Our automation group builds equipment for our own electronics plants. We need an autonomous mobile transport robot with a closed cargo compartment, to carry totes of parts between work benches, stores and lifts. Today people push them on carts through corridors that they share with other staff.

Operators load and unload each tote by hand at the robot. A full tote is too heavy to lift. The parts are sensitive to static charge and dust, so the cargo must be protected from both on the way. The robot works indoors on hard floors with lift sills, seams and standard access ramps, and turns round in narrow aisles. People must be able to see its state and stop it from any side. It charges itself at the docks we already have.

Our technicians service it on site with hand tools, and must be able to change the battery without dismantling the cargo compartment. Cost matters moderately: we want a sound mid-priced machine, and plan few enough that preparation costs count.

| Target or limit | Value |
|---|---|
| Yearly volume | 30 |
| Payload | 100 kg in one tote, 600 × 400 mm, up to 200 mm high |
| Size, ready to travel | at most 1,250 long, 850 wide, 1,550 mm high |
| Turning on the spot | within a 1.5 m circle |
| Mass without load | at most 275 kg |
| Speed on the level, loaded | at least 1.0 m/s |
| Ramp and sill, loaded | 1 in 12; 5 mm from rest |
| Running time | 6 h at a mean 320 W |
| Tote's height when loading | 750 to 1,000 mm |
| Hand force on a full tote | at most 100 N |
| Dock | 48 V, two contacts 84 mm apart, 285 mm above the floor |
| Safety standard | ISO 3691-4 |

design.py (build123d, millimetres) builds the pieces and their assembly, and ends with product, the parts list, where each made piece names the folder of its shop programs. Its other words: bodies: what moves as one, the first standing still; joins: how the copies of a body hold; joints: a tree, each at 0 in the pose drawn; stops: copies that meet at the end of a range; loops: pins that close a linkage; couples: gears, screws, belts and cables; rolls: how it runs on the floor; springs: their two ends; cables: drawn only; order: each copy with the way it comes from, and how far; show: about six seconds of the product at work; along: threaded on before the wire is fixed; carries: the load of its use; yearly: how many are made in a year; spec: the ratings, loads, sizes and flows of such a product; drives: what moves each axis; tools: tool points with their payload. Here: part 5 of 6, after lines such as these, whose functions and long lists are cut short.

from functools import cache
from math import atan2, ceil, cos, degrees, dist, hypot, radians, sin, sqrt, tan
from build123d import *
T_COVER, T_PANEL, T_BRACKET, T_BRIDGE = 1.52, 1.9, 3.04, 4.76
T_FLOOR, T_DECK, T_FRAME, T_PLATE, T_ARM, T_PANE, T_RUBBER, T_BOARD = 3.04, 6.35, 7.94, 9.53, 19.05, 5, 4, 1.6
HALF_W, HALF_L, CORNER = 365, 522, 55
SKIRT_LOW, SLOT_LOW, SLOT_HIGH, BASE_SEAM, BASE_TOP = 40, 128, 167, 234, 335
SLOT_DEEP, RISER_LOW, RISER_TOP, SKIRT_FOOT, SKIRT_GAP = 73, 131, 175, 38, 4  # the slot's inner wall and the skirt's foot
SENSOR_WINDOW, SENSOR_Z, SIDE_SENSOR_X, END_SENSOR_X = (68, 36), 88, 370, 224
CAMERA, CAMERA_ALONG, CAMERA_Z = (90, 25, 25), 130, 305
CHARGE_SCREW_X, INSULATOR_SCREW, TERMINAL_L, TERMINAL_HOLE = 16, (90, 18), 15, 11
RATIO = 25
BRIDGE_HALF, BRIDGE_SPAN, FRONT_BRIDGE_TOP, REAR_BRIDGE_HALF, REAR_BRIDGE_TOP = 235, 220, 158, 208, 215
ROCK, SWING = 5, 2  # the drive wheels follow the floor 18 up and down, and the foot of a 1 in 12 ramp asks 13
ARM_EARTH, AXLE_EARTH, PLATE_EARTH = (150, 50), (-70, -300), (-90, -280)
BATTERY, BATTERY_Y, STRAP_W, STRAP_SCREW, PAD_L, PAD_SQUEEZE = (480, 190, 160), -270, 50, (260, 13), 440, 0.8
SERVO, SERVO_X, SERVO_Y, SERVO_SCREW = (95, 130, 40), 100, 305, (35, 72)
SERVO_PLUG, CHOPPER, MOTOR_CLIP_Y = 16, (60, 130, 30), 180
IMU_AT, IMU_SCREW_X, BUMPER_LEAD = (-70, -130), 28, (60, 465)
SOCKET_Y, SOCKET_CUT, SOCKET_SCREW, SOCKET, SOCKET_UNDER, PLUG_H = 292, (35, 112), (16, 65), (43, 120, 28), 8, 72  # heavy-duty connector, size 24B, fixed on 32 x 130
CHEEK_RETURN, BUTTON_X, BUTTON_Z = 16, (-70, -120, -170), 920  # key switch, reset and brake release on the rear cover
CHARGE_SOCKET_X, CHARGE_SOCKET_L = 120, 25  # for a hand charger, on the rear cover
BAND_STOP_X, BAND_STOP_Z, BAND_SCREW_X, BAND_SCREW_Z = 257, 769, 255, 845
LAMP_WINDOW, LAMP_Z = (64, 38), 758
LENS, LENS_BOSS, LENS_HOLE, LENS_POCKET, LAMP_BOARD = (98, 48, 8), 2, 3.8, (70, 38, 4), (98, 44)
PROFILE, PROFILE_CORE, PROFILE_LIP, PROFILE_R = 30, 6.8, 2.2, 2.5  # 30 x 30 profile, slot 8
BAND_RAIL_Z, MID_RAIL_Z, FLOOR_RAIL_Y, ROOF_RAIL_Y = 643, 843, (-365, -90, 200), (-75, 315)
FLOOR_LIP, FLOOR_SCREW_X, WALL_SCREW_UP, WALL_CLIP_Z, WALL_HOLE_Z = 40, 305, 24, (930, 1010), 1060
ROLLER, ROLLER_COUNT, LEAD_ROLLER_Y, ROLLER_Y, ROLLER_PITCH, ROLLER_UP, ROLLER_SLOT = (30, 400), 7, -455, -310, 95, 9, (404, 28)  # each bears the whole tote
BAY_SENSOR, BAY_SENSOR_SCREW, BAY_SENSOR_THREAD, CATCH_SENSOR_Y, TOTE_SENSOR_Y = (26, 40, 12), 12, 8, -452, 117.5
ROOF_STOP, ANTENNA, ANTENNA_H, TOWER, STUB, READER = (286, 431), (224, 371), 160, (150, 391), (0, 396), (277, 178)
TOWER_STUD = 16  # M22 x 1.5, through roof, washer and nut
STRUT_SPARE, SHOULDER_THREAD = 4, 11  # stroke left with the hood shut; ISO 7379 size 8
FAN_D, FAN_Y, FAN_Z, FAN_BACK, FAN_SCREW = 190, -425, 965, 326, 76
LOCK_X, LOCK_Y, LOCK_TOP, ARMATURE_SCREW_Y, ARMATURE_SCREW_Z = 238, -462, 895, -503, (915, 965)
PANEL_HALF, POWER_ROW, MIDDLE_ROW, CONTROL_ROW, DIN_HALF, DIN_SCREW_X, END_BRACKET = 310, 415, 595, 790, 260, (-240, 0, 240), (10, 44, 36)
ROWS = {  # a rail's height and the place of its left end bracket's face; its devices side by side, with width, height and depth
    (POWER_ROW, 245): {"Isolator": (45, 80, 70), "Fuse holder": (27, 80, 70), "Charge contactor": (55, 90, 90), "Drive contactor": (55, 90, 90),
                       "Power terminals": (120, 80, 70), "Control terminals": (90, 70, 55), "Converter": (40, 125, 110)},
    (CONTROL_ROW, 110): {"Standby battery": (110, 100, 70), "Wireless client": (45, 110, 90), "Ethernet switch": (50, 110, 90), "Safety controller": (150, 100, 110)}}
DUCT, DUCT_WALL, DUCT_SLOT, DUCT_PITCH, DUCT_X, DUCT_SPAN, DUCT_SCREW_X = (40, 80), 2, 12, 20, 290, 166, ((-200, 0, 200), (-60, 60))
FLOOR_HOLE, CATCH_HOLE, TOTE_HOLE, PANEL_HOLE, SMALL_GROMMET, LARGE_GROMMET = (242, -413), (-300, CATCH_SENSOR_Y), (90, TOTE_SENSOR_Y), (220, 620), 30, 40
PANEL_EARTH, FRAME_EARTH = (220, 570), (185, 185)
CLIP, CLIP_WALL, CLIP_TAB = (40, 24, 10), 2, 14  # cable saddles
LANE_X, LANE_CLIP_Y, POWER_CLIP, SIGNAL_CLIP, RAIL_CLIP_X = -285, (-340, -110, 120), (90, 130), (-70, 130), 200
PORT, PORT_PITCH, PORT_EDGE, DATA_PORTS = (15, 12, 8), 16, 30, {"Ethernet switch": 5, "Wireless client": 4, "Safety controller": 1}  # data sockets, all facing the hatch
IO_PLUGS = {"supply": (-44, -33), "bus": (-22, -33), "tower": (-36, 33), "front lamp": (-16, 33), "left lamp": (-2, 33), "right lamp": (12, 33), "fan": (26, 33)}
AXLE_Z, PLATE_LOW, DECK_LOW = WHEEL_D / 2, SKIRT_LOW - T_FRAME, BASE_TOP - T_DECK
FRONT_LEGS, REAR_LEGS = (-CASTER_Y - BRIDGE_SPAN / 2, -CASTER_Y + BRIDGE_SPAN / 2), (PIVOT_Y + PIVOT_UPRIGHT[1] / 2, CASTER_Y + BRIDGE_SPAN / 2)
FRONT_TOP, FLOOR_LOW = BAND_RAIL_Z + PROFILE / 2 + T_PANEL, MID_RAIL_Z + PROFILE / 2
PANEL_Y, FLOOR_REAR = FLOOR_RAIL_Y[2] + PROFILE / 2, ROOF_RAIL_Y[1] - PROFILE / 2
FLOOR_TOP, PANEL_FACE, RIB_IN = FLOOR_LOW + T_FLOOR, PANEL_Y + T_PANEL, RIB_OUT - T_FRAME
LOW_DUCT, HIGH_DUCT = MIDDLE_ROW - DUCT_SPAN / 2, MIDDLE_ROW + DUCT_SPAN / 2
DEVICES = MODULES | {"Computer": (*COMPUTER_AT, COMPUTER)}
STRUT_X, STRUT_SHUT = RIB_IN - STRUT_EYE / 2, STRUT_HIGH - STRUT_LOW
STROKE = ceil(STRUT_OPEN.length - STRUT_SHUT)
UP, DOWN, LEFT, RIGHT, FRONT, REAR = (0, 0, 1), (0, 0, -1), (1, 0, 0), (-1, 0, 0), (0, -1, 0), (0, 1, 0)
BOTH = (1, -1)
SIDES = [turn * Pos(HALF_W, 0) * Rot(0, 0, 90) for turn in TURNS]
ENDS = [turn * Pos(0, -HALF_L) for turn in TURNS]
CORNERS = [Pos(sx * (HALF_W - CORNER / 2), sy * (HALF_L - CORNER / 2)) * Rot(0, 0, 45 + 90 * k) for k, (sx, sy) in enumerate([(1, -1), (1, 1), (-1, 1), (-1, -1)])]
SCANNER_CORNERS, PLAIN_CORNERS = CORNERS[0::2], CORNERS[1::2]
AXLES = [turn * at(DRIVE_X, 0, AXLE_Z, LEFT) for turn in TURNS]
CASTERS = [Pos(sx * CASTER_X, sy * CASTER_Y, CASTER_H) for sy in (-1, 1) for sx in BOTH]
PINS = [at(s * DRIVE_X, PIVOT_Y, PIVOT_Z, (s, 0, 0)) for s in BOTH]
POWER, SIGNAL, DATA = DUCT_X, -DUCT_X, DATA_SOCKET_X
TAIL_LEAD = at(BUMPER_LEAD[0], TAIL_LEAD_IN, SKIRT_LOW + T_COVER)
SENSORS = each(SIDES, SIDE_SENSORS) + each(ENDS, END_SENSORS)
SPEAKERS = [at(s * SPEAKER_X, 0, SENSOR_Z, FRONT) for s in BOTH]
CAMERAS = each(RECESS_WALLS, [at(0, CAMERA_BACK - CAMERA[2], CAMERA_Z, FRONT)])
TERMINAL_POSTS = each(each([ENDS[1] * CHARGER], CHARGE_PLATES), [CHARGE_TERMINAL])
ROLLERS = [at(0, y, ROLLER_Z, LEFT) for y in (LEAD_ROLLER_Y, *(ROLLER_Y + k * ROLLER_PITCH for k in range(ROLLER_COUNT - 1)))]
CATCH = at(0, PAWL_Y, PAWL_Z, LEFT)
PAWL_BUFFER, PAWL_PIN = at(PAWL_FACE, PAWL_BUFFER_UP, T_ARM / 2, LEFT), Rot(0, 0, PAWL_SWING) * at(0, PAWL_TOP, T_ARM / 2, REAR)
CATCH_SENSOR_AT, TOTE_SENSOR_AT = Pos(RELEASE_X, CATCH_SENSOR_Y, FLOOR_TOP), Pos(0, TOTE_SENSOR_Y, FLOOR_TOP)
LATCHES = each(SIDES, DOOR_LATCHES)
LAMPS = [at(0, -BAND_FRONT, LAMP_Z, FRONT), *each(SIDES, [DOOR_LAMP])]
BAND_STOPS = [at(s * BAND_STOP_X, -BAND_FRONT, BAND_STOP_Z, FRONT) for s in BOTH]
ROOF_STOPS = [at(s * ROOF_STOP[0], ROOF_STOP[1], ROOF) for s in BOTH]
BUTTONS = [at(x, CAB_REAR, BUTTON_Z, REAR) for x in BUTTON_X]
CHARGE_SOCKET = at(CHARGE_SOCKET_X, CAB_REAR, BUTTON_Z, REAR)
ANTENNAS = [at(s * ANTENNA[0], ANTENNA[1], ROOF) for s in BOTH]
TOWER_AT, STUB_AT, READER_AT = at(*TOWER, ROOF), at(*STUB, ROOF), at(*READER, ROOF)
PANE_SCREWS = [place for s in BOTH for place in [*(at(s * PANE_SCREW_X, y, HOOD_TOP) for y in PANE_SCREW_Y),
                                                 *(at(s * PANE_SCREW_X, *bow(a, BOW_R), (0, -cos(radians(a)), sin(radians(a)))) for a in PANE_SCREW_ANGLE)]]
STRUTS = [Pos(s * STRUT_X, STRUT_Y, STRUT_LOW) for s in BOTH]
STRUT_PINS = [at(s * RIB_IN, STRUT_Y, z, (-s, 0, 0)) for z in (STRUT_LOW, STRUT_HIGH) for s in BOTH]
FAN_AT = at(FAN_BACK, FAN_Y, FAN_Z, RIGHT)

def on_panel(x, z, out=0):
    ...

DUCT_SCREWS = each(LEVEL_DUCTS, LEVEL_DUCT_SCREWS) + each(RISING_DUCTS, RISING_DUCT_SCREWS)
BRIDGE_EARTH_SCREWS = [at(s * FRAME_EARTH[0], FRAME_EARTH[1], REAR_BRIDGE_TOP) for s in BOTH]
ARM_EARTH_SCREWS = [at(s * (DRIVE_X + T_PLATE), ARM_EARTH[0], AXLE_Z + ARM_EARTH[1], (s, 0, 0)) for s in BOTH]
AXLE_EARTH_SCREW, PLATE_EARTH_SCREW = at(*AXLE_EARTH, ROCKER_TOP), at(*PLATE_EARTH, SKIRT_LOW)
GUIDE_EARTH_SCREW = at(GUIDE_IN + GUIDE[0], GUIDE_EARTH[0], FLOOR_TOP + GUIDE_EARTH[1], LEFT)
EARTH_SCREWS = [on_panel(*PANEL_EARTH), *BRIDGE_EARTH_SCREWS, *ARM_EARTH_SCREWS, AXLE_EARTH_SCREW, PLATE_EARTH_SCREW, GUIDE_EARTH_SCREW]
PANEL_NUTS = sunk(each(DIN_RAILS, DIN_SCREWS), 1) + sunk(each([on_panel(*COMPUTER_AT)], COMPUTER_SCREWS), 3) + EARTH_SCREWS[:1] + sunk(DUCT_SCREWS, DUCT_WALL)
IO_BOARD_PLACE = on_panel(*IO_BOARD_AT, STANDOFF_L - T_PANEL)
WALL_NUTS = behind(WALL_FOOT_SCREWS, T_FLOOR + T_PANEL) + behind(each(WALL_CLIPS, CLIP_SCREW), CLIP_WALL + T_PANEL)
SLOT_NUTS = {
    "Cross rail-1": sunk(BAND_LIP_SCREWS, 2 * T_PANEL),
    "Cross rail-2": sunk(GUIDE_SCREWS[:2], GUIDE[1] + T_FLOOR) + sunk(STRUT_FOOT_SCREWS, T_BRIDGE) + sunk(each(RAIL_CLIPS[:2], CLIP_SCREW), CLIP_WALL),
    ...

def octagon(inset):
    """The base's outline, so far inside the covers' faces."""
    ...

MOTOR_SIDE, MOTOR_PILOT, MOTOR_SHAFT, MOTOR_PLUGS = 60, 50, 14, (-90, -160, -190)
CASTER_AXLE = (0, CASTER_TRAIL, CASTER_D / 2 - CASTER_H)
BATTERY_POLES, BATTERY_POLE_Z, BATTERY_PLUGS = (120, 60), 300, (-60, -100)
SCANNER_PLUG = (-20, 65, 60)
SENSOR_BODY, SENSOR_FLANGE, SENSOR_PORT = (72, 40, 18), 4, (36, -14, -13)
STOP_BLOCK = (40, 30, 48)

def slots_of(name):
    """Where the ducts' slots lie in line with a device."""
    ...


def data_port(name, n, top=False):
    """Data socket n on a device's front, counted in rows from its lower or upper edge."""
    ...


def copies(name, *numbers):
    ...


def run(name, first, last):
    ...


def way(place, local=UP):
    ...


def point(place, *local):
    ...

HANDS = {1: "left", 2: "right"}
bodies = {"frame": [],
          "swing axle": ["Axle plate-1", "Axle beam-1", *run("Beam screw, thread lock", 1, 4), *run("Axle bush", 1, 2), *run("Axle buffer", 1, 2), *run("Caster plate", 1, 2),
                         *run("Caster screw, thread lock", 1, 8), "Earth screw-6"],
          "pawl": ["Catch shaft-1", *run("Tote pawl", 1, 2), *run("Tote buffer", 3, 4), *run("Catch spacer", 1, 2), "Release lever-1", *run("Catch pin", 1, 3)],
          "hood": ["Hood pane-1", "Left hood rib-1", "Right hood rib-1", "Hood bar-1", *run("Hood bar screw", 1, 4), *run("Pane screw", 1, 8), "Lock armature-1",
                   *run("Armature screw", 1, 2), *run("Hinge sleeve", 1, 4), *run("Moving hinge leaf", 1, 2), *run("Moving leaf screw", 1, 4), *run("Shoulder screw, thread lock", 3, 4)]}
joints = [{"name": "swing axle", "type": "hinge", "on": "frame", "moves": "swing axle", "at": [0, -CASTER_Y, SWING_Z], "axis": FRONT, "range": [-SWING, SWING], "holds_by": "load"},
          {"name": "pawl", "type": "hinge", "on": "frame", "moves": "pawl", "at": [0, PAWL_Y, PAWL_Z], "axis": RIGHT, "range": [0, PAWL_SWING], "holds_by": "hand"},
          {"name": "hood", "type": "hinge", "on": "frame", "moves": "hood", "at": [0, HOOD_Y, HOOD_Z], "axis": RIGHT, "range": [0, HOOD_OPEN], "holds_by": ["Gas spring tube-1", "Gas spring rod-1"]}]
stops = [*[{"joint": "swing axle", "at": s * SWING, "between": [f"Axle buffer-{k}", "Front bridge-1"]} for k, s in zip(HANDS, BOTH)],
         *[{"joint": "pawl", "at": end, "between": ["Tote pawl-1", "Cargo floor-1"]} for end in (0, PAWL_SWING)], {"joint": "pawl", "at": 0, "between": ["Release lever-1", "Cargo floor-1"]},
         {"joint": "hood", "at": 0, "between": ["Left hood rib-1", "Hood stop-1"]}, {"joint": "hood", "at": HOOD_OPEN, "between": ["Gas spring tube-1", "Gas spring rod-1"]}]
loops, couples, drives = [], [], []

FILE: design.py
for k, hand in HANDS.items():
    axle, strut, rocker = point(AXLES[k - 1]), point(STRUTS[k - 1]), f"{hand} rocker"
    bodies[rocker] = [*[f"{name}-{k}" for name in ("Rocker arm", "Rocker plate", "Rocker pin", "Pin cap", "Pin cap screw, thread lock", "Reducer housing", "Output bearing outer ring",
                                                   "Output lip seal", "Motor stator", "Motor brake", "Motor encoder")],
                      *run("Pin screw, thread lock", 4 * k - 3, 4 * k), *run("Reducer screw, thread lock", 8 * k - 7, 8 * k), *run("Motor screw, thread lock", 4 * k - 3, 4 * k),
                      f"Caster plate-{k + 2}", *run("Caster screw, thread lock", 4 * k + 5, 4 * k + 8), f"Earth screw-{k + 3}"]
    stops += [{"joint": rocker, "at": s * ROCK, "between": [f"Rocker arm-{k}", f"Limiter buffer-{k}"]} for s in BOTH]
    bodies |= {f"{hand} wheel": [f"Reducer output-{k}", f"Output bearing inner ring-{k}", f"Wheel hub-{k}", f"Tyre-{k}", f"Wheel dowel-{k}", *run("Wheel screw, thread lock", 6 * k - 5, 6 * k)],
               f"{hand} rotor": [f"Motor rotor-{k}", f"Reducer sun-{k}"], f"{hand} strut rod": [f"Gas spring rod-{k}"], f"{hand} strut tube": [f"Gas spring tube-{k}"]}
    joints += [{"name": rocker, "type": "hinge", "on": "frame", "moves": rocker, "at": point(PINS[k - 1]), "axis": LEFT, "range": [-ROCK, ROCK], "holds_by": "load"},
               {"name": f"{hand} wheel", "type": "hinge", "on": rocker, "moves": f"{hand} wheel", "at": axle, "axis": LEFT},
               {"name": f"{hand} rotor", "type": "hinge", "on": rocker, "moves": f"{hand} rotor", "at": axle, "axis": LEFT},
               {"name": f"{hand} strut pivot", "type": "hinge", "on": "frame", "moves": f"{hand} strut rod", "at": strut, "axis": LEFT},
               {"name": f"{hand} strut stroke", "type": "slide", "on": f"{hand} strut rod", "moves": f"{hand} strut tube", "at": strut, "axis": UP, "range": [-STRUT_SPARE, STROKE]}]
    loops.append({"between": [f"{hand} strut tube", "hood"], "at": point(STRUTS[k - 1], 0, 0, STRUT_SHUT), "axis": LEFT})
    couples.append({"follows": f"{hand} rotor", "drive": f"{hand} wheel", "ratio": RATIO, "between": [f"Reducer sun-{k}", f"Reducer output-{k}"], "unit": True})
    # 1.27 N m and 2875 rpm through 25 : 1 at 90 %; the peak is the reducer's, to which the servo drive limits the current
    drives.append({"joint": f"{hand} wheel", "by": [f"Motor stator-{k}", f"Motor rotor-{k}"], "rated": 28, "peak": 70, "speed": 690, "brake": True})
for k, place in enumerate(CASTERS, 1):
    bodies |= {f"caster fork {k}": [f"Caster fork-{k}"], f"caster wheel {k}": [f"Caster wheel-{k}"]}
    joints += [{"name": f"caster swivel {k}", "type": "hinge", "on": "swing axle" if k < 3 else f"{HANDS[k - 2]} rocker", "moves": f"caster fork {k}", "at": point(place), "axis": UP},
               {"name": f"caster wheel {k}", "type": "hinge", "on": f"caster fork {k}", "moves": f"caster wheel {k}", "at": point(place, *CASTER_AXLE), "axis": LEFT}]
for k, place in enumerate(ROLLERS, 1):
    bodies[f"roller {k}"] = [f"Roller-{k}"]
    joints.append({"name": f"roller {k}", "type": "hinge", "on": "frame", "moves": f"roller {k}", "at": point(place), "axis": RIGHT})
for k, place in enumerate(LATCHES, 1):
    bodies[f"latch {k}"] = [f"Latch handle-{k}", f"Latch cam-{k}", f"Cam washer-{k}", f"Cam screw, thread lock-{k}"]
    joints.append({"name": f"latch {k}", "type": "hinge", "on": "frame", "moves": f"latch {k}", "at": point(place), "axis": way(place), "range": [0, 90],
                   "holds_by": [f"Latch handle-{k}", f"Latch housing-{k}"]})


def joined(some, to, how):
    return [[one, to, how] for one in some]


SKIRTS = {"Side skirt-1": (), "Side skirt-2": (), "Front skirt-1": (1, 2, 3), "Rear skirt-1": (4, 5, 6, 7, 8, 9)}  # and their clinch nuts
LAMP_PANELS = ["Control band-1", "Side door-1", "Side door-2"]
COVER_BRACKETS = ["Left cover bracket-1", "Right cover bracket-2", "Left cover bracket-2", "Right cover bracket-1"]
ON_RAILS = [[f"End bracket-{2 * k + 1}", *[f"{name}-1" for name in reversed(row)], f"End bracket-{2 * k + 2}"] for k, row in enumerate(ROWS.values())]
joins = [
    # MAG: fillet welds, and plug welds in the tabs' slots
    *joined(["Front bridge-1", "Rear bridge-1", "Frame rib-1", *run("Jack pad", 1, 4)], "Base plate-1", "weld"), *joined(["Front bridge-1", "Rear bridge-1"], "Frame rib-1", "weld"),
    *[[f"Rocker arm-{k}", f"Rocker plate-{k}", "weld"] for k in HANDS],
    *[[f"Rocker bush-{k}", f"Pivot upright-{(k + 1) // 2}", "press"] for k in range(1, 5)], *joined(run("Axle bush", 1, 2), "Axle beam-1", "press"),
    *[[f"Limiter buffer-{k}", f"Limiter post-{k}", "glue"] for k in HANDS], *joined(run("Axle buffer", 1, 2), "Axle plate-1", "glue"), ["Battery pad-1", "Battery strap-1", "glue"],
    # the tyre's steel band is pressed over a knurl on the hub, which is drawn smooth
    *[join for k in HANDS for join in ([f"Tyre-{k}", f"Wheel hub-{k}", "press"], [f"Wheel dowel-{k}", f"Wheel hub-{k}", "press"])],
    # self-clinching nuts, studs and standoffs: the sheet flows into their groove, which is drawn as a plain press fit
    *[join for k, (skirt, nuts) in enumerate(SKIRTS.items()) for join in joined(copies("Skirt nut", *nuts) + run("Sensor stud", 4 * k + 1, 4 * k + 4), skirt, "press")],
    *[[f"Corner stud-{k}", f"Corner cover-{(k + 1) // 2}", "press"] for k in range(1, 9)],
    *[[f"Lamp stud-{k}", LAMP_PANELS[(k - 1) // 2], "press"] for k in range(1, 7)],
    *joined(run("Door pin", 1, 4), "Deck-1", "press"), *joined(run("Rear cover nut", 1, 9), "Rear cover-1", "press"), *joined(run("Roof nut", 1, 2), "Roof-1", "press"),
    *joined([*run("Floor nut", 1, 4), "Spring stud-1"], "Cargo floor-1", "press"), *joined(run("Wall nut", 1, len(WALL_NUTS)), "Bay wall-1", "press"),
    *joined(run("Board standoff", 1, 4) + run("Panel nut", 1, len(PANEL_NUTS)), "Electrics panel-1", "press"),
    *[[f"Catch bush-{k}", f"{hand.title()} guide-1", "press"] for k, hand in HANDS.items()],
    *[[f"Catch pin-{k}", piece, "press"] for k, hub in enumerate([*run("Tote pawl", 1, 2), "Release lever-1"], 1) for piece in (hub, "Catch shaft-1")],
    *joined(run("Floor grommet", 1, 3), "Cargo floor-1", "snap"), ["Panel grommet-1", "Electrics panel-1", "snap"], ["Wall grommet-1", "Bay wall-1", "snap"],
    *[[f"{name} lid-{k}", f"{name}-{k}", "snap"] for name in ("Level duct", "Rising duct") for k in HANDS],
    *joined(run("Hood stop", 1, 2), "Control band-1", "glue"),
    *[[f"Deck plug-{k}", f"Deck socket-{k}", "snap"] for k in range(1, 4)],
    *[[device, f"DIN rail-{k}", "clamp"] for k, devices in enumerate(ON_RAILS, 1) for device in devices]]


# ---------------------------------------------------------------- order of assembly
def step(what, direction=None, travel=40, **more):
    what = [what] if isinstance(what, str) else what
    return {"put": what, **({"from": list(direction), "travel": travel} if direction else {}), **more}


def group(name, *steps):
    return {"group": name, "steps": list(steps)}


def back(direction):
    return [-v for v in direction]


def rocker_unit(k):
    """Built on the bench and slid in from the side. In service the motor comes out alone through the deck's window, and, with the robot jacked up and cover and skirt off, the wheel over the bumper."""
    out = way(AXLES[k - 1])
    return [group(f"pivot {k}", step(f"Pivot upright-{k}"), step(f"Rocker bush-{2 * k - 1}", LEFT, 25), step(f"Rocker bush-{2 * k}", RIGHT, 25)),
            step(f"@pivot {k}", UP, 200), step(run("Leg screw, thread lock", 2 * k - 1, 2 * k), REAR, 25), step(run("Upright screw, thread lock", 2 * k + 3, 2 * k + 4), DOWN, 22),
            group(f"limiter {k}", step(f"Limiter post-{k}"), step(f"Limiter buffer-{k}", back(out), 20)), step(f"@limiter {k}", out), step(f"Limiter screw, thread lock-{k}", out),
            group(f"wheel {k}", step(f"Wheel hub-{k}"), step(f"Wheel dowel-{k}", back(out), 50), step(f"Tyre-{k}", back(out), 60)),
            group(f"drive {k}", step(f"Rocker plate-{k}"), step(f"Rocker arm-{k}", UP), step(f"Rocker pin-{k}", back(out), 20), step([*run("Pin screw, thread lock", 4 * k - 3, 4 * k), f"Earth screw-{k + 3}"], out, 25),
                  step([f"Reducer housing-{k}", f"Reducer output-{k}", f"Reducer sun-{k}", f"Output lip seal-{k}", f"Output bearing inner ring-{k}", f"Output bearing outer ring-{k}"], back(out), 70),
                  step(run("Reducer screw, thread lock", 8 * k - 7, 8 * k), back(out), 25),
                  step([f"Motor {part}-{k}" for part in ("stator", "rotor", "brake", "encoder")], back(out), 40), step(run("Motor screw, thread lock", 4 * k - 3, 4 * k), back(out), 150),
                  step(f"@wheel {k}", out, 60), step(run("Wheel screw, thread lock", 6 * k - 5, 6 * k), out, 25)),
            step(f"@drive {k}", out, 350), step(f"Pin cap-{k}", back(out), 20), step(f"Pin cap screw, thread lock-{k}", back(out), 25)]


def corner_block(k):
    inward, n = way(CORNERS[k - 1], REAR), (k + 1) // 2
    if k % 2 == 0:
        return [step(f"Skirt block-{k}", UP, 200)]
    return [group(f"scanner {n}", step(f"Skirt block-{k}"), step(f"Safety scanner-{n}", back(inward)), step(run("Scanner screw, thread lock", 4 * n - 3, 4 * n), inward, 30)), step(f"@scanner {n}", UP, 200)]


def skirt(k, name, nuts):
    inward = way((SIDES + ENDS)[k], REAR)
    speakers = [step(run("Speaker", 1, 2), inward, 100), step(run("Speaker screw", 1, 8), back(inward), 15)] if name == "Front skirt-1" else []
    return [group(f"skirt {k}", step(name), *[step(copies("Skirt nut", *nuts), UP, 10)] * bool(nuts), step(run("Sensor stud", 4 * k + 1, 4 * k + 4), back(inward), 15),
                  step(run("Proximity sensor", 2 * k + 1, 2 * k + 2), inward, 100), step(run("Sensor nut", 4 * k + 1, 4 * k + 4), inward, 20), *speakers),
            step(f"@skirt {k}", back(inward), 120)]


def corner_cover(k):
    inward = way(CORNERS[k - 1], REAR)
    return group(f"corner {k}", step(f"Corner cover-{k}"), step(run("Corner stud", 2 * k - 1, 2 * k), back(inward), 15),
                 step(COVER_BRACKETS[k - 1], inward, 60), step(run("Corner nut", 2 * k - 1, 2 * k), inward, 20))


def rail(name, screws, along):
    """A rail with its slot nuts slid in and its end screws started."""
    before = sum(len(SLOT_NUTS[other]) for other in list(SLOT_NUTS)[:list(SLOT_NUTS).index(name)])
    return group(name, step(name), step(run("Slot nut", before + 1, before + len(SLOT_NUTS[name])), along, 800),
                 step(f"Rail screw, thread lock-{screws}", back(along), 25), step(f"Rail screw, thread lock-{screws + 1}", along, 25))


def ladder(name, sides, first_screw, crosses, *fittings):
    """The cross rails' screw heads slide along the side rails' slots, and the side rails' down the posts'."""
    return [*[rail(f"Cross rail-{k}", 2 * k - 1, LEFT) for k in crosses], *[rail(f"{sides}-{k}", first_screw + 2 * k - 2, REAR) for k in HANDS],
            group(name, step(f"@{sides}-1"), *[step(f"@Cross rail-{k}", REAR, 850) for k in crosses], step(f"@{sides}-2", REAR, 850), *fittings)]


def lamp(k, inward):
    return [step(run("Lamp stud", 2 * k - 1, 2 * k), back(inward), 20), step(f"Lamp lens-{k}", inward, 30), step(f"Lamp board-{k}", inward, 30), step(run("Lamp nut", 2 * k - 1, 2 * k), inward, 20)]


def stop_buttons(first, out):
    return [*[step([f"Stop button collar-{k}", f"Stop button-{k}"], out, 20) for k in (first, first + 1)], step(run("Stop contact block", first, first + 1), back(out), 20)]


def door(k):
    inward = way(SIDES[k - 1], REAR)
    pair = (2 * k - 1, 2 * k)
    return [group(f"door {k}", step(f"Side door-{k}"), *lamp(k + 1, inward), *[step([f"Latch housing-{n}", f"Latch handle-{n}"], back(inward)) for n in pair],
                  step(run("Latch screw", 4 * k - 3, 4 * k), inward, 15), *[step(copies(name, *pair), inward, 15) for name in ("Latch cam", "Cam washer", "Cam screw, thread lock")]),
            step(f"@door {k}", UP, 800)]


def gas_spring(k):
    return [step([f"Gas spring rod-{k}", f"Gas spring tube-{k}"], UP, 200), step(f"Shoulder screw, thread lock-{k}", way(STRUT_PINS[k - 1])), step(f"Pivot nut-{k}", back(way(STRUT_PINS[k - 1])), 15)]


order = [
    step("Base plate-1"), step(run("Jack pad", 1, 4), DOWN, 20), step("Front bridge-1", UP, 130), step("Rear bridge-1", UP, 190), step("Frame rib-1", UP, 190), step("Earth screw-7", UP, 130),
    step(run("Front post", 1, 2) + run("Rear post", 1, 2), UP), step(run("Post screw, thread lock", 1, 4), DOWN, 30),
    # the pin brings both lugs into line before they are screwed down
    group("swing axle", step("Axle beam-1"), step("Axle bush-1", REAR, 25), step("Axle bush-2", FRONT, 25), step("Axle plate-1", UP), step(run("Beam screw, thread lock", 1, 4), DOWN, 65),
          step([*run("Axle buffer", 1, 2), "Earth screw-6"], UP, 10), step("Axle pin-1", FRONT, 125), step("Axle lug-1", REAR), step("Axle lug-2", FRONT), step(run("Lug set screw, thread lock", 1, 2), LEFT, 30)),
    step("@swing axle", LEFT, 640), step(run("Lug screw, thread lock", 1, 4), DOWN, 22),
    step(run("Upright", 1, 2), UP), step(run("Upright screw, thread lock", 1, 4), DOWN, 22), *rocker_unit(1), *rocker_unit(2),
    *[step([f"Caster {part}-{k}" for part in ("plate", "fork", "wheel")], DOWN, 110) for k in range(1, 5)], step(run("Caster screw, thread lock", 1, 16), DOWN, 100),
    step("Inertial sensor-1", UP, 300), step(run("Inertial sensor screw", 1, 2), UP, 15), step([*run("Servo drive", 1, 2), "Brake chopper-1", *run("Cable clip", 10, 11)], UP, 120),
    step([*run("Servo screw", 1, 8), *run("Chopper screw", 1, 2), *run("Clip screw", 10, 11), *run("Earth screw", 2, 3)], UP, 50),
    step("Battery tray-1", UP, 200), step("Battery-1", UP, 200), group("strap", step("Battery strap-1"), step("Battery pad-1", DOWN, 190)),
    step("@strap", UP, 200), step(run("Strap screw, thread lock", 1, 4), UP, 20),
    *[part for k in range(1, 5) for part in corner_block(k)], step(run("Skirt block", 5, 10), UP, 200), step(run("Block screw, thread lock", 1, 20), DOWN, 20),
    *[part for k, (name, nuts) in enumerate(SKIRTS.items()) for part in skirt(k, name, nuts)],
    step(run("Side skirt screw", 1, 8), UP, 100), *[step(f"Kick block-{k}", way(corner, FRONT), 70) for k, corner in enumerate(CORNERS, 1)],
    step(run("Flush screw, thread lock", 1, 7), DOWN, 22),
    step("Front bumper-1", DOWN, 25), step("Rear bumper-1", DOWN, 25), step(run("Skirt screw", 1, 3) + run("Bumper screw", 1, 11) + run("Kick block screw, thread lock", 1, 4), DOWN, 22),
    step(run("Corner skirt", 1, 2) + run("Scanner skirt", 1, 2), UP, 140), step(run("Ledge screw", 1, 20), UP, 15),
    *[corner_cover(k) for k in range(1, 5)],
    group("cameras", step("Camera housing-1"), step(run("Depth camera", 1, 2), DOWN, 60),
          *[step(run("Camera screw", 2 * k - 1, 2 * k), back(way(CAMERAS[k - 1])), 15) for k in HANDS]),
    group("deck", step("Deck-1"), step(run("Door pin", 1, 4), UP, 15), step(run("Deck socket", 1, 3), UP, 20), step(run("Socket screw", 1, 12), UP, 35),
          step(run("Cabinet post", 1, 4), UP), step(run("Cabinet screw, thread lock", 1, 4), DOWN, 30),
          step(run("Cable clip", 1, 5), DOWN), step(run("Clip screw", 1, 5), DOWN, 30),
          step("@cameras", DOWN, 70), step(run("Housing screw", 1, 4), DOWN, 15), *[step(f"@corner {k}", DOWN) for k in range(1, 5)], step(run("Bracket screw", 1, 8), DOWN, 15)),
    step("@deck", UP, 200), step(run("Deck screw, thread lock", 1, 8), UP, 30), step("Deck lid-1", UP), step(run("Deck lid screw", 1, 4), UP, 15),
    step("Side cover-1", LEFT, 90), step("Side cover-2", RIGHT, 90), step(run("Base cover screw", 1, 4), LEFT, 15), step(run("Base cover screw", 5, 8), RIGHT, 15),
    group("charger", step("Charge insulator-1"), step(run("Charge contact", 1, 2), REAR, 15), step(run("Contact screw, thread lock", 1, 4), FRONT, 20),
          step(run("Terminal post", 1, 2), FRONT, 25), step(run("Terminal screw", 1, 2), FRONT, 15), step("Charge cover-1", REAR, 110),
          step(run("Insulator screw", 1, 4), REAR, 30), step(run("Insulator nut", 1, 4), FRONT, 20)),
    step("Lower end cover-1", FRONT, 90), step("Front cover-1", FRONT, 110), step(run("Base cover screw", 9, 12), FRONT, 15),
    step("Lower end cover-2", REAR, 90), step("@charger", REAR, 110), step(run("Base cover screw", 13, 16), REAR, 15),
    rail("Cross rail-1", 1, LEFT), step("@Cross rail-1", UP, 520),
    # the braces' screws are tightened with the posts set square to the deck
    step(run("Brace nut", 1, 4), UP, 800), step(run("Side brace", 1, 2), UP, 800),
    step(run("Brace screw, thread lock", 1, 2), RIGHT, 25), step(run("Brace screw, thread lock", 3, 4), LEFT, 25),
    step("Front panel-1", FRONT, 120), {"put": run("Foot screw", 1, 3), "path": [[0, 0, 15], [0, 60, 0], [0, 0, 800]]},
    # the devices slide on from the rails' ends; their sprung clips also let each go on and off from the front, through the hatch
    group("electrics", step("Electrics panel-1"), step(run("Board standoff", 1, 4) + run("Panel nut", 1, len(PANEL_NUTS)), FRONT, 15), step(["Panel grommet-1", "Earth screw-1"], REAR, 15),
          step(run("DIN rail", 1, 2), REAR, 30), step(run("DIN rail screw", 1, 6), REAR, 15), *[step(device, LEFT, 540) for devices in ON_RAILS for device in devices],
          step("Computer-1", REAR, 130), step(run("Computer screw", 1, 4), REAR, 15), step("IO board-1", REAR, 30), step(run("Board screw", 1, 4), REAR, 15),
          step(run("Level duct", 1, 2) + run("Rising duct", 1, 2), REAR, 120), step(run("Duct screw", 1, len(DUCT_SCREWS)), REAR, 90)),
    step("@electrics", UP, 800), step(run("Foot screw", 7, 9), UP, 15), step(run("Deck plug", 1, 3), UP, 20), *door(1), *door(2),
    *ladder("floor ladder", "Mid rail", 13, (2, 3, 4), step(["Left strut bracket-1", "Right strut bracket-1"], DOWN, 20), step(run("Strut bracket screw", 1, 4), DOWN, 20),
            step(run("Cable clip", 6, 9), DOWN), step(run("Clip screw", 6, 9), DOWN, 30), *gas_spring(1), *gas_spring(2)),
    # the ladder's screws are tightened through the posts before the band covers the front key holes
    step("@floor ladder", UP, 420), step(run("Panel screw", 1, 2), REAR, 15),
    group("band", step("Control band-1"), *lamp(1, REAR), *stop_buttons(1, FRONT), step(run("Hood stop", 1, 2), UP, 10)),
    step("@band", FRONT, 130), step(run("Band lip screw", 1, 3), UP, 15),
    group("catch", step("Catch shaft-1"), step("Tote pawl-1", LEFT, 70), step("Tote pawl-2", RIGHT, 110), step(run("Catch pin", 1, 2), way(CATCH * PAWL_PIN), 25),
          step(run("Tote buffer", 3, 4), REAR, 15), step("Catch spacer-1", LEFT, 45), step("Catch spacer-2", RIGHT, 90)),
    group("right guide", step("Right guide-1"), step("Catch bush-2", LEFT, 15)),
    group("track", step("Left guide-1"), step("Catch bush-1", RIGHT, 15), step("Earth screw-8", LEFT, 15), step("@catch", RIGHT, 20),
          *[step([f"Roller spindle-{k}", f"Roller-{k}"], RIGHT, 20) for k in range(1, ROLLER_COUNT + 1)], step("End stop-1", RIGHT, 20),
          step("@right guide", RIGHT, 65), step(run("End stop screw, thread lock", 1, 2), LEFT, 25), step(run("End stop screw, thread lock", 3, 4), RIGHT, 25),
          step(run("Tote buffer", 1, 2), FRONT, 15), step("Release lever-1", RIGHT, 25), step("Catch pin-3", REAR, 70)),
    group("floor", step("Cargo floor-1"), step(run("Floor nut", 1, 2), REAR, 10), step([*run("Floor nut", 3, 4), "Spring stud-1"], DOWN, 15), step(run("Floor grommet", 1, 3), UP, 15),
          step(["Hood lock-1", "Catch sensor-1", "Tote sensor-1"], UP), step(run("Lock screw", 1, 2) + run("Bay sensor screw", 1, 4), DOWN, 15),
          step("Fan bracket-1", UP), step(run("Fan bracket screw", 1, 2), UP, 12), step("Ioniser fan-1", RIGHT, 20), step(run("Fan screw", 1, 4), RIGHT, 15),
          step("Catch spring-1", UP, 15), step("@track", UP, 220), step(run("Guide foot screw, thread lock", 1, 2), DOWN, 15)),
    {"put": ["@floor"], "path": [[0, 0, 4], [0, 24, 0], [0, 0, 300]]}, step(run("Floor screw", 1, 4), UP, 15), step(run("Band screw", 1, 2), FRONT, 15),
    step(run("Guide screw, thread lock", 1, 6), UP, 55),
    group("wall", step("Bay wall-1"), step(run("Wall nut", 1, len(WALL_NUTS)), FRONT, 10), step(["Wall grommet-1", *run("Cable clip", 12, 15)], REAR, 15), step(run("Clip screw", 12, 15), REAR, 30)),
    *ladder("roof ladder", "Top rail", 17, (5, 6), step("@wall", DOWN), step(run("Wall screw", 4, 5), FRONT, 15)), step("@roof ladder", UP, 280), step(run("Wall screw", 1, 3), REAR, 15),
    *[{"put": [f"{hand} upper cover-1"], "path": [[4 * s, 0, 0], [0, -CHEEK_RETURN, 0], [110 * s, 0, 0]]} for hand, s in zip(("Left", "Right"), BOTH)],
    step(run("Upper cover screw", 1, 2), LEFT, 15), step(run("Upper cover screw", 3, 4), RIGHT, 15), step(run("Upper cover screw", 5, 10), UP, 15),
    group("rear cover", step("Rear cover-1"), step(run("Rear cover nut", 1, 3), DOWN, 10), step(run("Rear cover nut", 4, 9), FRONT, 10),
          step(["Key switch-1", "Reset button-1", "Brake release button-1", "Charge socket-1"], REAR, 30), step([*run("Button contact block", 1, 3), "Barrel nut-1"], FRONT, 30)),
    step("@rear cover", REAR, 80), {"put": run("Foot screw", 4, 6), "path": [[0, 0, 60], [0, 80, 0]]},
    group("roof", step("Roof-1"), step(run("Roof nut", 1, 2), DOWN, 10), *stop_buttons(3, UP), step(["Signal tower-1", "Green tier-1", "Amber tier-1", "Red tier-1"], UP, 25),
          step("Tower washer-1", DOWN, 25), step("Tower nut-1", DOWN, 25), step(run("Antenna", 1, 2) + ["Stub antenna-1"], UP, 15), step(run("Antenna nut", 1, 3), DOWN, 15),
          step("Badge reader-1", UP), step(run("Reader screw", 1, 2), DOWN, 15)),
    step("@roof", UP, 70), step(run("Roof screw", 1, 7), UP, 15), step("Roof window-1", UP, 20), step(run("Window sleeve", 1, 4), UP, 20), step(run("Window screw", 1, 4), UP, 20),
    group("hood frame", step("Hood bar-1"), step("Left hood rib-1", LEFT), step("Right hood rib-1", RIGHT), step(run("Hood bar screw", 1, 2), LEFT, 20), step(run("Hood bar screw", 3, 4), RIGHT, 20),
          step("Lock armature-1", RIGHT), step(run("Armature screw", 1, 2), RIGHT, 50)),
    step("@hood frame", UP, 280), step("Shoulder screw, thread lock-3", RIGHT), step("Shoulder screw, thread lock-4", LEFT), step("Hood pane-1", (0, -1, 0.2), 480),
    *[step(f"Pane screw-{k}", way(place), 20) for k, place in enumerate(PANE_SCREWS, 1)], step(run("Hinge sleeve", 1, 4), UP, 20),
    *[step([f"Fixed hinge leaf-{k}", f"Moving hinge leaf-{k}"], UP, 20) for k in HANDS], step(run("Moving leaf screw", 1, 4) + run("Fixed leaf screw", 1, 4), UP, 20),
    # the ducts are closed through the hatch when all is wired
    *[{"put": [f"Rising duct lid-{k}"], "path": [[0, 55, 0], [-50 * s, 0, 0], [0, 160, 0]]} for k, s in zip(HANDS, BOTH)], step(run("Level duct lid", 1, 2), REAR, 200),
    group("hatch", step("Service hatch-1"), step("Isolator handle-1", REAR, 20), step("Barrel nut-2", FRONT, 20)), step("@hatch", REAR, 30), step(run("Hatch screw", 1, 6), REAR, 15)]


# ================================================================ wiring
def to(**coordinates):
    return coordinates


def trace(start, *legs):
    """The corners of a way. Each leg gives the coordinates that change, or a whole point."""
    corners = [Vector(*start)]
    for leg in legs:
        corners.append(Vector(*(dict(zip("xyz", corners[-1])) | leg).values()) if isinstance(leg, dict) else Vector(*leg))
    return corners


def cable(d, finish, *legs, on="frame"):
    """A cable that begins on a body and runs on the frame; its corners are bent to four diameters where the legs allow."""
    corners = trace(*legs)
    runs = [b - a for a, b in zip(corners, corners[1:])]
    wanted = [0, *(4 * d * tan(radians(a.get_angle(b)) / 2) for a, b in zip(runs, runs[1:])), 0]
    share = [min(1, (leg.length - 1) / max(a + b, 1)) for leg, a, b in zip(runs, wanted, wanted[1:])]
    through = [(corners[0], runs[0])]
    for k in range(1, len(runs)):
        back = max(0.2, wanted[k] * min(share[k - 1], share[k]))
        through += [(corners[k] - runs[k - 1].normalized() * back, runs[k - 1]), (corners[k] + runs[k].normalized() * back, runs[k])]
    through.append((corners[-1], runs[-1]))
    return {"d": d, "finish": finish, "through": [["frame" if k else on, [round(v, 2) for v in p], [round(v, 4) for v in heading.normalized()]] for k, (p, heading) in enumerate(through)]}


RED, DARK, GREY, ORANGE, YELLOW, GREEN, VIOLET = "#c0281e rubber", "black rubber", "grey rubber", "#e07020 rubber", "#e6c020 rubber", "#2f8a48 rubber", "#6a4a9a rubber"
IN_CLIP = CLIP[1] - CLIP_WALL - 5
LANE_Z, CROSS_Z, DROP_Y, UNDER_DECK, SERVO_PLUG_Z, SENSOR_LOOP_Z = DECK_LOW - IN_CLIP, 200, 439, 250, REAR_BRIDGE_TOP + SERVO_PLUG, 62
SOCKET_LOW, PLUG_TOP, SOCKET_REACH = DECK_LOW - SOCKET_UNDER, BASE_TOP + SOCKET[2] + PLUG_H, (210, 412)


# One end of a cable of the panel is its corners, from the terminal up to a duct, and the level duct that it enters, if any.
def port(name, n):
    """A device's screw terminal n, on the face toward its duct and in line with one of the duct's slots."""
    _, z, (_, height, _) = DEVICES[name]
    duct, slots = LOW_DUCT if z < MIDDLE_ROW else HIGH_DUCT, slots_of(name)
    return trace((slots[n % len(slots)], PANEL_FACE + 20 + 12 * (n // len(slots)), z + (height if duct > z else -height) / 2)), duct


def plugged(name, n, top=False):
    """From a data socket out past its plug, and back beside the device into a duct."""
    x, z, (_, height, depth) = DEVICES[name]
    row, toward = n // len(slots_of(name)), 1 if top else -1
    socket = point(on_panel(x, z) * data_port(name, n, top), 0, 0, -PORT[2])
    legs = to(y=PANEL_FACE + depth + 60 + 6 * row), to(z=z + toward * (height / 2 + 16 + 5 * row)), to(y=PANEL_FACE + 50 + 5 * row)
    return trace(socket, *legs), HIGH_DUCT if top or z > MIDDLE_ROW else LOW_DUCT


def off_panel(*legs):
    """From a plug or a grommet between the level ducts to the nearest slot."""
    x, _, z = trace(*legs)[-1]
    duct, short = (HIGH_DUCT, -26) if z > MIDDLE_ROW else (LOW_DUCT, 26)
    return trace(*legs, to(x=DUCT_PITCH * round(x / DUCT_PITCH), z=duct + short)), duct


def board_plug(name):
    return off_panel(point(IO_BOARD_PLACE, *IO_PLUGS[name], T_BOARD), to(y=PANEL_FACE + 45))


def through_panel(k, *legs):
    """From the front of the cabinet through the panel's grommet."""
    x, z = PANEL_HOLE[0] + 9.5 * cos(radians(40 * k)), PANEL_HOLE[1] + 9.5 * sin(radians(40 * k))
    return off_panel(*legs, (x, PANEL_Y - 60, z), to(y=PANEL_FACE + 24 + 6 * k))


def down_wall(side, k, *legs):
    """Down through the clips behind the bay wall and into a rising duct."""
    return trace(*legs, to(x=side + 8 * (k % 4 - 1.5), y=FLOOR_REAR + 9 + 8 * (k // 4)), to(z=FLOOR_LOW - 15), to(y=PANEL_FACE + 55 + 8 * (k // 4), z=HIGH_DUCT + 60)), None


def deck_plug(side, pin):
    """Straight up into a rising duct, or from the data plug into two slots of the lower duct."""
    apart, duct = (DUCT_PITCH, LOW_DUCT) if side == DATA else (14, None)
    return trace((side + apart * (pin % 2 - 0.5), PANEL_FACE + 22 + 5.5 * (pin // 2), PLUG_TOP)), duct


def deck_socket(side, pin):
    """The last legs of a cable of the base. Pins 0 to 11 are reached from the front and 12 to 19 from the rear; the farther, the lower."""
    row, rear = pin // 2, pin >= 12
    return (side + 14 * (pin % 2 - 0.5), SOCKET_REACH[rear], SOCKET_LOW - 34 - 5 * (9 - row if rear else row)), to(y=SOCKET_Y + 10 * (row - 4.5)), to(z=SOCKET_LOW)


def ducted(d, finish, first, last):
    """Through the panel's ducts, in which all cables are drawn along the middle"""
    (start, one), (end, other) = first, last
    corners = []
    if one or other:
        one, other = ((duct or one or other) + 8 * (d > 6) for duct in (one, other))
        (x0, y0, _), (x1, y1, _) = start[-1], end[-1]
        corners = [(x0, y0, one), *[(SIGNAL, y, z) for y, z in ((y0, one), (y1, other)) if one != other], (x1, y1, other)]
    return cable(d, finish, *start, *corners, *end[::-1])


def through_deck(d, finish, side, pin, end, *legs, on="frame"):
    """A lead of the base up to its deck socket, and its mate from the plug to the panel."""
    return [cable(d, finish, *legs, *deck_socket(side, pin), on=on), ducted(d, finish, deck_plug(side, pin), end)]


def lane(k):
    """Across in front of the battery, then back through the clips under the deck's right side, clear of wheel and battery."""
    x = LANE_X + 5 * (k - 3)
    return to(z=CROSS_Z + 8 * k), to(x=x, y=25 - DROP_Y), to(z=LANE_Z), to(y=LANE_CLIP_Y[-1] + 25)

def through_clip(clip, across):
    return (clip[0] + across, clip[1] - 50, LANE_Z), to(y=clip[1] + 55)


def under_floor(k, first=0, side=1):
    """Back through the clips under the floor rails."""
    return (side * RAIL_CLIP_X + 5.5 * (k - 2.5), FLOOR_RAIL_Y[first] - 25, MID_RAIL_Z - PROFILE / 2 - IN_CLIP), to(y=FLOOR_RAIL_Y[1] + 40)


def door_loop(k):
    """Slack, so that the door can be lifted off and unplugged."""
    return *LAMP_PLUGS[k], to(z=LAMP_Z - 180), to(y=FLOOR_RAIL_Y[1] - 70)


def sensor_link(a, b):
    """From one proximity sensor to the next, low inside the skirts."""
    x, y, z = SENSOR_PORT
    leave, arrive = ([point(SENSORS[k - 1], s * (x + run), up, z) for run, up in ((0, y), (10, y), (32, SENSOR_LOOP_Z - SENSOR_Z))] for k, s in ((a, 1), (b, -1)))
    corner = [(*p, SENSOR_LOOP_Z) for p in sorted(octagon(-z), key=lambda p: dist(p, leave[-1][:2]))[:2]] if (a + 1) // 2 != (b + 1) // 2 else []
    return cable(4, VIOLET, *leave, *corner, *arrive[::-1])


def drive_cables(k):
    """The motor rises and falls 8 with its rocker, which the free length up to the clips takes up."""
    side, rocker, top = BOTH[k - 1], f"{HANDS[k]} rocker", MOTOR_SIDE / 2 + 12
    x, y = side * SERVO_X, SERVO_Y - SERVO[1] / 2 - 6
    return [*[cable(d, finish, point(AXLES[k - 1], 0, top, z), to(z=SERVO_PLUG_Z), to(x=x + side * across, y=MOTOR_CLIP_Y - 40), to(y=y), on=rocker)
              for d, finish, z, across in zip((7, 4.5, 5.5), (ORANGE, DARK, GREEN), (*MOTOR_PLUGS[:2], MOTOR_PLUGS[2] + 4), (11, 0, -11))],
            *through_deck(5, YELLOW, SIGNAL, 9 + k, port("Safety controller", 13 + k), point(AXLES[k - 1], 0, top, MOTOR_PLUGS[2] - 4), to(z=280), *through_clip(SIGNAL_CLIP, 21 - 7 * k), on=rocker),
            *through_deck(8, GREY, POWER, 11 + k, port("Power terminals", 5 + k), (x + 14, SERVO_REAR, SERVO_PLUG_Z), to(y=SOCKET_REACH[1] + 10 * k - 10)),
            *through_deck(6, YELLOW, SIGNAL, 11 + k, port("Safety controller", k), (x - 14, SERVO_REAR, SERVO_PLUG_Z), to(y=SOCKET_REACH[1] + 18)),
            cable(4, GREY, (x, SERVO_REAR, SERVO_PLUG_Z), to(y=SOCKET_REACH[1] - 6), *deck_socket(SIGNAL, 17 + k)),
            cable(6, GREY, (x - side * SERVO[0] / 2, SERVO_Y, SERVO_PLUG_Z), to(x=side * CHOPPER[0] / 2))]


def rocker_bond(k):
    """Past the insulating bushes, in a loop that takes up the rocker's swing."""
    arm, bridge = ARM_EARTH_SCREWS[k - 1], BRIDGE_EARTH_SCREWS[k - 1]
    return cable(4, GREEN, point(arm, 0, 0, 2), point(arm, 0, 0, 25), to(z=UNDER_DECK), point(bridge, 0, 0, UNDER_DECK - REAR_BRIDGE_TOP), point(bridge, 0, 0, 2), on=f"{HANDS[k]} rocker")


def scanner_lead(k, data=False):
    x, y, z = SCANNER_PLUG
    side, y = BOTH[k - 1], y + (-5 if data else 5)
    return point(SCANNER_CORNERS[k - 1], x, y, z), point(SCANNER_CORNERS[k - 1], x - 25, y, z), to(x=side * 170), to(x=side * (130 - 20 * data), y=-side * DROP_Y, z=90)


def bumper_lead(side):
    """Up through the base plate at the front, and through the skirt's foot at the rear."""
    front = (BUMPER_LEAD[0], SKIRT_FOOT - HALF_L, PLATE_LOW - 2), to(y=-BUMPER_LEAD[1]), to(z=70)
    rear = point(ENDS[1] * TAIL_LEAD, 0, 0, -T_COVER), to(z=SENSOR_LOOP_Z - 8), to(y=BUMPER_LEAD[1])
    return *(front if side > 0 else rear), to(x=side * 75, y=-side * DROP_Y, z=105)


BATTERY_FACE, SERVO_REAR, STOP_BACK = BATTERY_Y + BATTERY[1] / 2 + 12, SERVO_Y + SERVO[1] / 2 + 6, -T_PANEL - STOP_BLOCK[2]
CHARGE_LUGS = [point(post, 0, 0, TERMINAL_L + 2) for post in TERMINAL_POSTS]
OVER_CLIPS, BETWEEN_CLIPS = WALL_CLIP_Z[1] + 30, sum(WALL_CLIP_Z) / 2
BUTTON_LEADS = [(point(BUTTONS[k], across, 0, STOP_BACK), to(y=380), to(x=70 - DUCT_X, z=BETWEEN_CLIPS)) for k, across in ((0, 0), (1, 0), (2, 12), (2, 4), (2, -4), (2, -12))]
LAMP_PLUGS = [(point(place, 0, 0, -T_PANEL - LENS[2] - T_BOARD), point(place, 0, 0, -60)) for place in LAMPS]

# A sensor's, lamp's or motor's cable ends at its plug, and a power cable at its lug, which aren't drawn
# Rails
#   48 V, 63 A: battery (50 Ah, BMS, its own 63 A fuse) - isolator - power terminals; 16 mm2. The key switch turns the BMS on.
#   48 V charge, 25 A: charge contacts - charge contactor - 32 A fuse - battery side of the isolator; 6 mm2. Opening the isolator drops the contactor, so a dock feeds nothing behind it.
#      The charge socket joins before the same fuse and needs no 24 V: a hand charger wakes a flat battery. Its plug bridges the socket's pilot contacts, which keeps the torque off.
#   48 V switched, 2 x 15 A (40 A peak): power terminals - drive contactor - a 20 A fuse each - servo drives; 2 x 2.5 mm2 to each. The chopper burns what a full battery won't take back.
#   24 V, 10 A: 10 A fuse - converter - fused control terminals - computer, safety controller, Ethernet switch, wireless client, IO board, standby battery.
#   24 V standby, 1 A: standby battery - brake release button - a lead to each drive's release input, and through a diode straight to its brake: the robot can be pushed with everything else dead.
#   5 V: the computer's USB ports for cameras, inertial sensor and badge reader; the IO board has its own regulator.
#   Every lead of the base ends at one of the three deck sockets, each with six module places. Power: two 100 A, two 40 A and one earth module.
#      Signals: four screened 20-pole modules for encoders and servo drives, two 17-pole for the rest. Data: three USB and two Ethernet modules.
# Stopping
#   scanners, bumpers and hood lock: the motors ramp down at 1.5 m/s2, watched by the safety controller; the brakes close at standstill and the contactor stays in (safe stop 1)
#   stop buttons: the same ramp, then torque off, brakes and drive contactor after 1 s at most. The brakes stop a moving robot only if the ramp or the supply fails.
#   the encoders' second channels give the safety controller speed and direction: it switches the scanners' fields by them, and holds 0.1 m/s where a field is shrunk to dock
#   no travel unless the hood is locked, the pawls are up and no hand charger is plugged in; a tote that isn't home lies on the pawls and holds them down
# Loads and inputs
#   each motor (10 A, 30 A peak, orange), its brake (black) and its encoder's first channel (green): its servo drive; the second channel (yellow): safety controller
#   servo drives: stop request, safe torque off, 24 V for logic and brake, and CANopen, in one cable each from the safety controller; the battery's BMS: CAN of the computer
#   four stop buttons (two loops of two channels), two scanners, two bumpers, hood lock, catch sensor, tote sensor, the charge socket's pilot: safety controller
#   reset button (ends a stop) and the brake release button's second contact (takes the torque off): safety controller
#   drive and charge contactor coils: outputs of the safety controller
#   eight proximity sensors: one chain with 24 V and CAN from the computer; speakers: its amplifier outputs
#   signal tower, three lamp boards, ioniser fan: low-side switches of the IO board, which hangs on the computer's RS-485
#   three antennas: wireless client; both scanners' data, safety controller, computer and wireless client: Ethernet switch
#   earth: 4 mm2 bonds from the roller track to the electrics panel, from there to the frame, and across the three pivots to the rockers and the swing axle, which carry the antistatic casters
cables = [
    # battery, charge contacts and drives
    *through_deck(8, RED, POWER, 7, port("Isolator", 1), (BATTERY_POLES[0], BATTERY_FACE, BATTERY_POLE_Z), to(y=0), *through_clip(POWER_CLIP, 8)),
    *through_deck(8, DARK, POWER, 6, port("Power terminals", 9), (BATTERY_POLES[1], BATTERY_FACE, BATTERY_POLE_Z), to(y=0), *through_clip(POWER_CLIP, -8)),
    *through_deck(6.5, RED, POWER, 17, port("Charge contactor", 1), CHARGE_LUGS[1], to(y=HALF_L - 55)),
    *through_deck(6.5, DARK, POWER, 16, port("Power terminals", 8), CHARGE_LUGS[0], to(y=HALF_L - 65)),
    *drive_cables(1), *drive_cables(2),
    *through_deck(4, GREEN, POWER, 10, off_panel(point(EARTH_SCREWS[0], 0, 0, 2), to(y=PANEL_FACE + 30)), point(BRIDGE_EARTH_SCREWS[0], 0, 0, 2), to(z=UNDER_DECK + 15)),
    rocker_bond(1), rocker_bond(2),
    cable(4, GREEN, point(AXLE_EARTH_SCREW, 0, 0, 2.2), to(y=FRONT_LEGS[1] - 30), to(x=PLATE_EARTH[0], z=SKIRT_LOW + 2.2), point(PLATE_EARTH_SCREW, 0, 0, 2.2), on="swing axle"),
    cable(4, GREEN, *through_panel(8, point(GUIDE_EARTH_SCREW, 0, 0, 2), to(x=FLOOR_HOLE[0] + 4, y=FLOOR_HOLE[1] + 7), to(z=822), to(x=RAIL_CLIP_X - 8, y=-415, z=811), *under_floor(1))[0][:-1],
          to(z=PANEL_EARTH[1], x=PANEL_EARTH[0]), point(EARTH_SCREWS[0], 0, 0, 2)),
    # electrics panel
    ducted(8, RED, port("Isolator", 2), port("Power terminals", 4)),
    ducted(8, RED, port("Power terminals", 2), port("Drive contactor", 0)),
    ducted(8, RED, port("Drive contactor", 1), port("Power terminals", 3)),
    ducted(6.5, RED, port("Charge contactor", 0), port("Fuse holder", 1)),
    ducted(6.5, RED, port("Fuse holder", 2), port("Isolator", 0)),
    ducted(6, GREY, port("Power terminals", 0), port("Converter", 0)),
    ducted(6, GREY, port("Converter", 1), port("Control terminals", 1)),
    *[ducted(4.5, GREY, port("Control terminals", n), end) for n, end in ((0, port("Safety controller", 0)), (2, plugged("Computer", 8)), (3, port("Ethernet switch", 0)),
                                                                         (4, port("Wireless client", 0)), (5, board_plug("supply")), (6, port("Standby battery", 0)))],
    ducted(4, YELLOW, port("Safety controller", 3), port("Drive contactor", 2)),
    ducted(4, YELLOW, port("Safety controller", 4), port("Charge contactor", 2)),
    ducted(5, GREEN, plugged("Safety controller", 0), plugged("Ethernet switch", 1)),
    ducted(5, GREEN, plugged("Computer", 1, top=True), plugged("Ethernet switch", 2)),
    ducted(5, GREEN, plugged("Wireless client", 0), plugged("Ethernet switch", 0)),
    ducted(4, VIOLET, plugged("Computer", 0), board_plug("bus")),
    ducted(4, VIOLET, plugged("Computer", 2, top=True), port("Safety controller", 6)),
    # safety circuits of the base
    *through_deck(6, YELLOW, SIGNAL, 5, port("Safety controller", 7), *scanner_lead(1), *lane(6)),
    *through_deck(6, YELLOW, SIGNAL, 14, port("Safety controller", 8), *scanner_lead(2), to(z=UNDER_DECK)),
    *through_deck(3, DARK, SIGNAL, 1, port("Safety controller", 9), *bumper_lead(1), *lane(3)),
    *through_deck(3, DARK, SIGNAL, 15, port("Safety controller", 10), *bumper_lead(-1), to(z=UNDER_DECK + 20)),
    # sensors of the base
    *through_deck(5, GREEN, DATA, 0, plugged("Ethernet switch", 3), *scanner_lead(1, True), *lane(4)),
    *through_deck(5, GREEN, DATA, 16, plugged("Ethernet switch", 4), *scanner_lead(2, True), to(z=UNDER_DECK + 10)),
    *through_deck(4, VIOLET, SIGNAL, 17, plugged("Computer", 1), point(SENSORS[6], -SENSOR_PORT[0], *SENSOR_PORT[1:]), to(x=-92), to(y=DROP_Y), to(z=UNDER_DECK + 30)),
    *[sensor_link(a, b) for a, b in ((7, 4), (4, 3), (3, 6), (6, 5), (5, 2), (2, 1), (1, 8))],
    *through_deck(4.5, DARK, DATA, 4, plugged("Computer", 2), point(CAMERAS[0], -20, -CAMERA[1] / 2, -CAMERA[2] / 2), *lane(5)),
    *through_deck(4.5, DARK, DATA, 8, plugged("Computer", 3), point(CAMERAS[1], 20, -CAMERA[1] / 2, -CAMERA[2] / 2), *lane(2)),
    *[lead for k, place in enumerate(SPEAKERS)
      for lead in through_deck(3, DARK, SIGNAL, 2 - 2 * k, plugged("Computer", 4 + k), point(ENDS[0] * place, -12, 0, -T_COVER - 19), to(y=-DROP_Y), *lane(1 - k))],
    *through_deck(4, DARK, DATA, 5, plugged("Computer", 6), (*IMU_AT, SKIRT_LOW + 24), to(z=280), *through_clip(SIGNAL_CLIP, 0)),
    *through_deck(5, VIOLET, SIGNAL, 8, plugged("Computer", 7), (BATTERY_PLUGS[0], BATTERY_FACE, BATTERY_POLE_Z), to(y=0), *through_clip(SIGNAL_CLIP, -7)),
    # rear cover
    *through_deck(4, GREY, SIGNAL, 6, down_wall(SIGNAL, 7, *BUTTON_LEADS[0]), (BATTERY_PLUGS[1], BATTERY_FACE, BATTERY_POLE_Z), to(y=0), *through_clip(SIGNAL_CLIP, -14)),
    ducted(4, YELLOW, down_wall(SIGNAL, 6, *BUTTON_LEADS[1]), port("Safety controller", 11)),
    ducted(4, YELLOW, down_wall(SIGNAL, 5, *BUTTON_LEADS[2]), port("Safety controller", 12)),
    ducted(4, GREY, down_wall(SIGNAL, 4, *BUTTON_LEADS[3]), port("Standby battery", 1)),
    *[ducted(4, GREY, down_wall(SIGNAL, 5 - 2 * k, *BUTTON_LEADS[3 + k]), deck_plug(SIGNAL, 17 + k)) for k in HANDS],
    *[ducted(6.5, finish, down_wall(POWER, 5 + k, point(CHARGE_SOCKET, 10 * k - 5, 0, -CHARGE_SOCKET_L), to(y=385), to(x=DUCT_X - 70, z=BETWEEN_CLIPS)), end)
      for k, (finish, end) in enumerate(((RED, port("Fuse holder", 0)), (DARK, port("Power terminals", 5))))],
    ducted(4, YELLOW, down_wall(POWER, 1, point(CHARGE_SOCKET, 0, 7, -CHARGE_SOCKET_L), to(y=385), to(x=DUCT_X - 70, z=BETWEEN_CLIPS + 10)), port("Safety controller", 19)),
    # front of the cabinet
    ducted(5, YELLOW, through_panel(2, point(BAND_STOPS[0], -10, -6, STOP_BACK), to(y=-438), *under_floor(2)), port("Safety controller", 13)),
    cable(5, YELLOW, point(BAND_STOPS[0], 10, 8, STOP_BACK), to(y=-435), to(x=-BAND_STOP_X), point(BAND_STOPS[1], 0, 8, STOP_BACK)),
    ducted(3, GREY, through_panel(4, *LAMP_PLUGS[0], to(z=800), to(x=RAIL_CLIP_X - 14, y=-440, z=811), *under_floor(0)), board_plug("front lamp")),
    ducted(3, GREY, through_panel(5, *door_loop(1), *under_floor(5, 1)), board_plug("left lamp")),
    ducted(3, GREY, through_panel(3, *door_loop(2), *under_floor(2, 1, -1)), board_plug("right lamp")),
    ducted(4, GREY, through_panel(0, point(FAN_AT, 0, FAN_D / 2 - 6, 33), to(x=FLOOR_HOLE[0] + 5, y=FLOOR_HOLE[1] - 4), to(z=811), *under_floor(4)), board_plug("fan")),
    ducted(5, YELLOW, through_panel(1, (FLOOR_HOLE[0] - 5, LOCK_Y + 25, LOCK_TOP - 10), to(y=FLOOR_HOLE[1] + 3), to(z=825), to(x=RAIL_CLIP_X + 3, y=-420, z=811), *under_floor(3)),
           port("Safety controller", 16)),
    ducted(4, YELLOW, through_panel(6, point(CATCH_SENSOR_AT, -BAY_SENSOR[0] / 2, 0, 8), to(x=CATCH_HOLE[0]), to(z=811), *under_floor(3, 0, -1)), port("Safety controller", 18)),
    ducted(4, DARK, through_panel(7, point(TOTE_SENSOR_AT, BAY_SENSOR[0] / 2, 0, 8), to(x=TOTE_HOLE[0]), to(z=811), to(y=PANEL_Y - 120, z=PANEL_HOLE[1] + 40)), port("Safety controller", 5)),
    # roof
    ducted(5, YELLOW, down_wall(SIGNAL, 0, point(ROOF_STOPS[1], -10, 0, STOP_BACK), to(z=OVER_CLIPS)), port("Safety controller", 17)),
    cable(5, YELLOW, point(ROOF_STOPS[1], 10, 0, STOP_BACK), to(z=OVER_CLIPS), to(x=ROOF_STOP[0]), point(ROOF_STOPS[0], 0, 0, STOP_BACK)),
    ducted(5, GREY, down_wall(POWER, 7, point(TOWER_AT, 0, 0, -TOWER_STUD), to(z=OVER_CLIPS)), board_plug("tower")),
    *[ducted(3, DARK, down_wall(side, k, point(place, 0, 0, -10), to(z=OVER_CLIPS)), plugged("Wireless client", n))
      for place, side, k, n in zip((*ANTENNAS, STUB_AT), (POWER, SIGNAL, POWER), (3, 2, 2), (1, 2, 3))],
    ducted(4, DARK, down_wall(POWER, 4, point(READER_AT), to(z=WALL_HOLE_Z)), plugged("Computer", 0, top=True))]
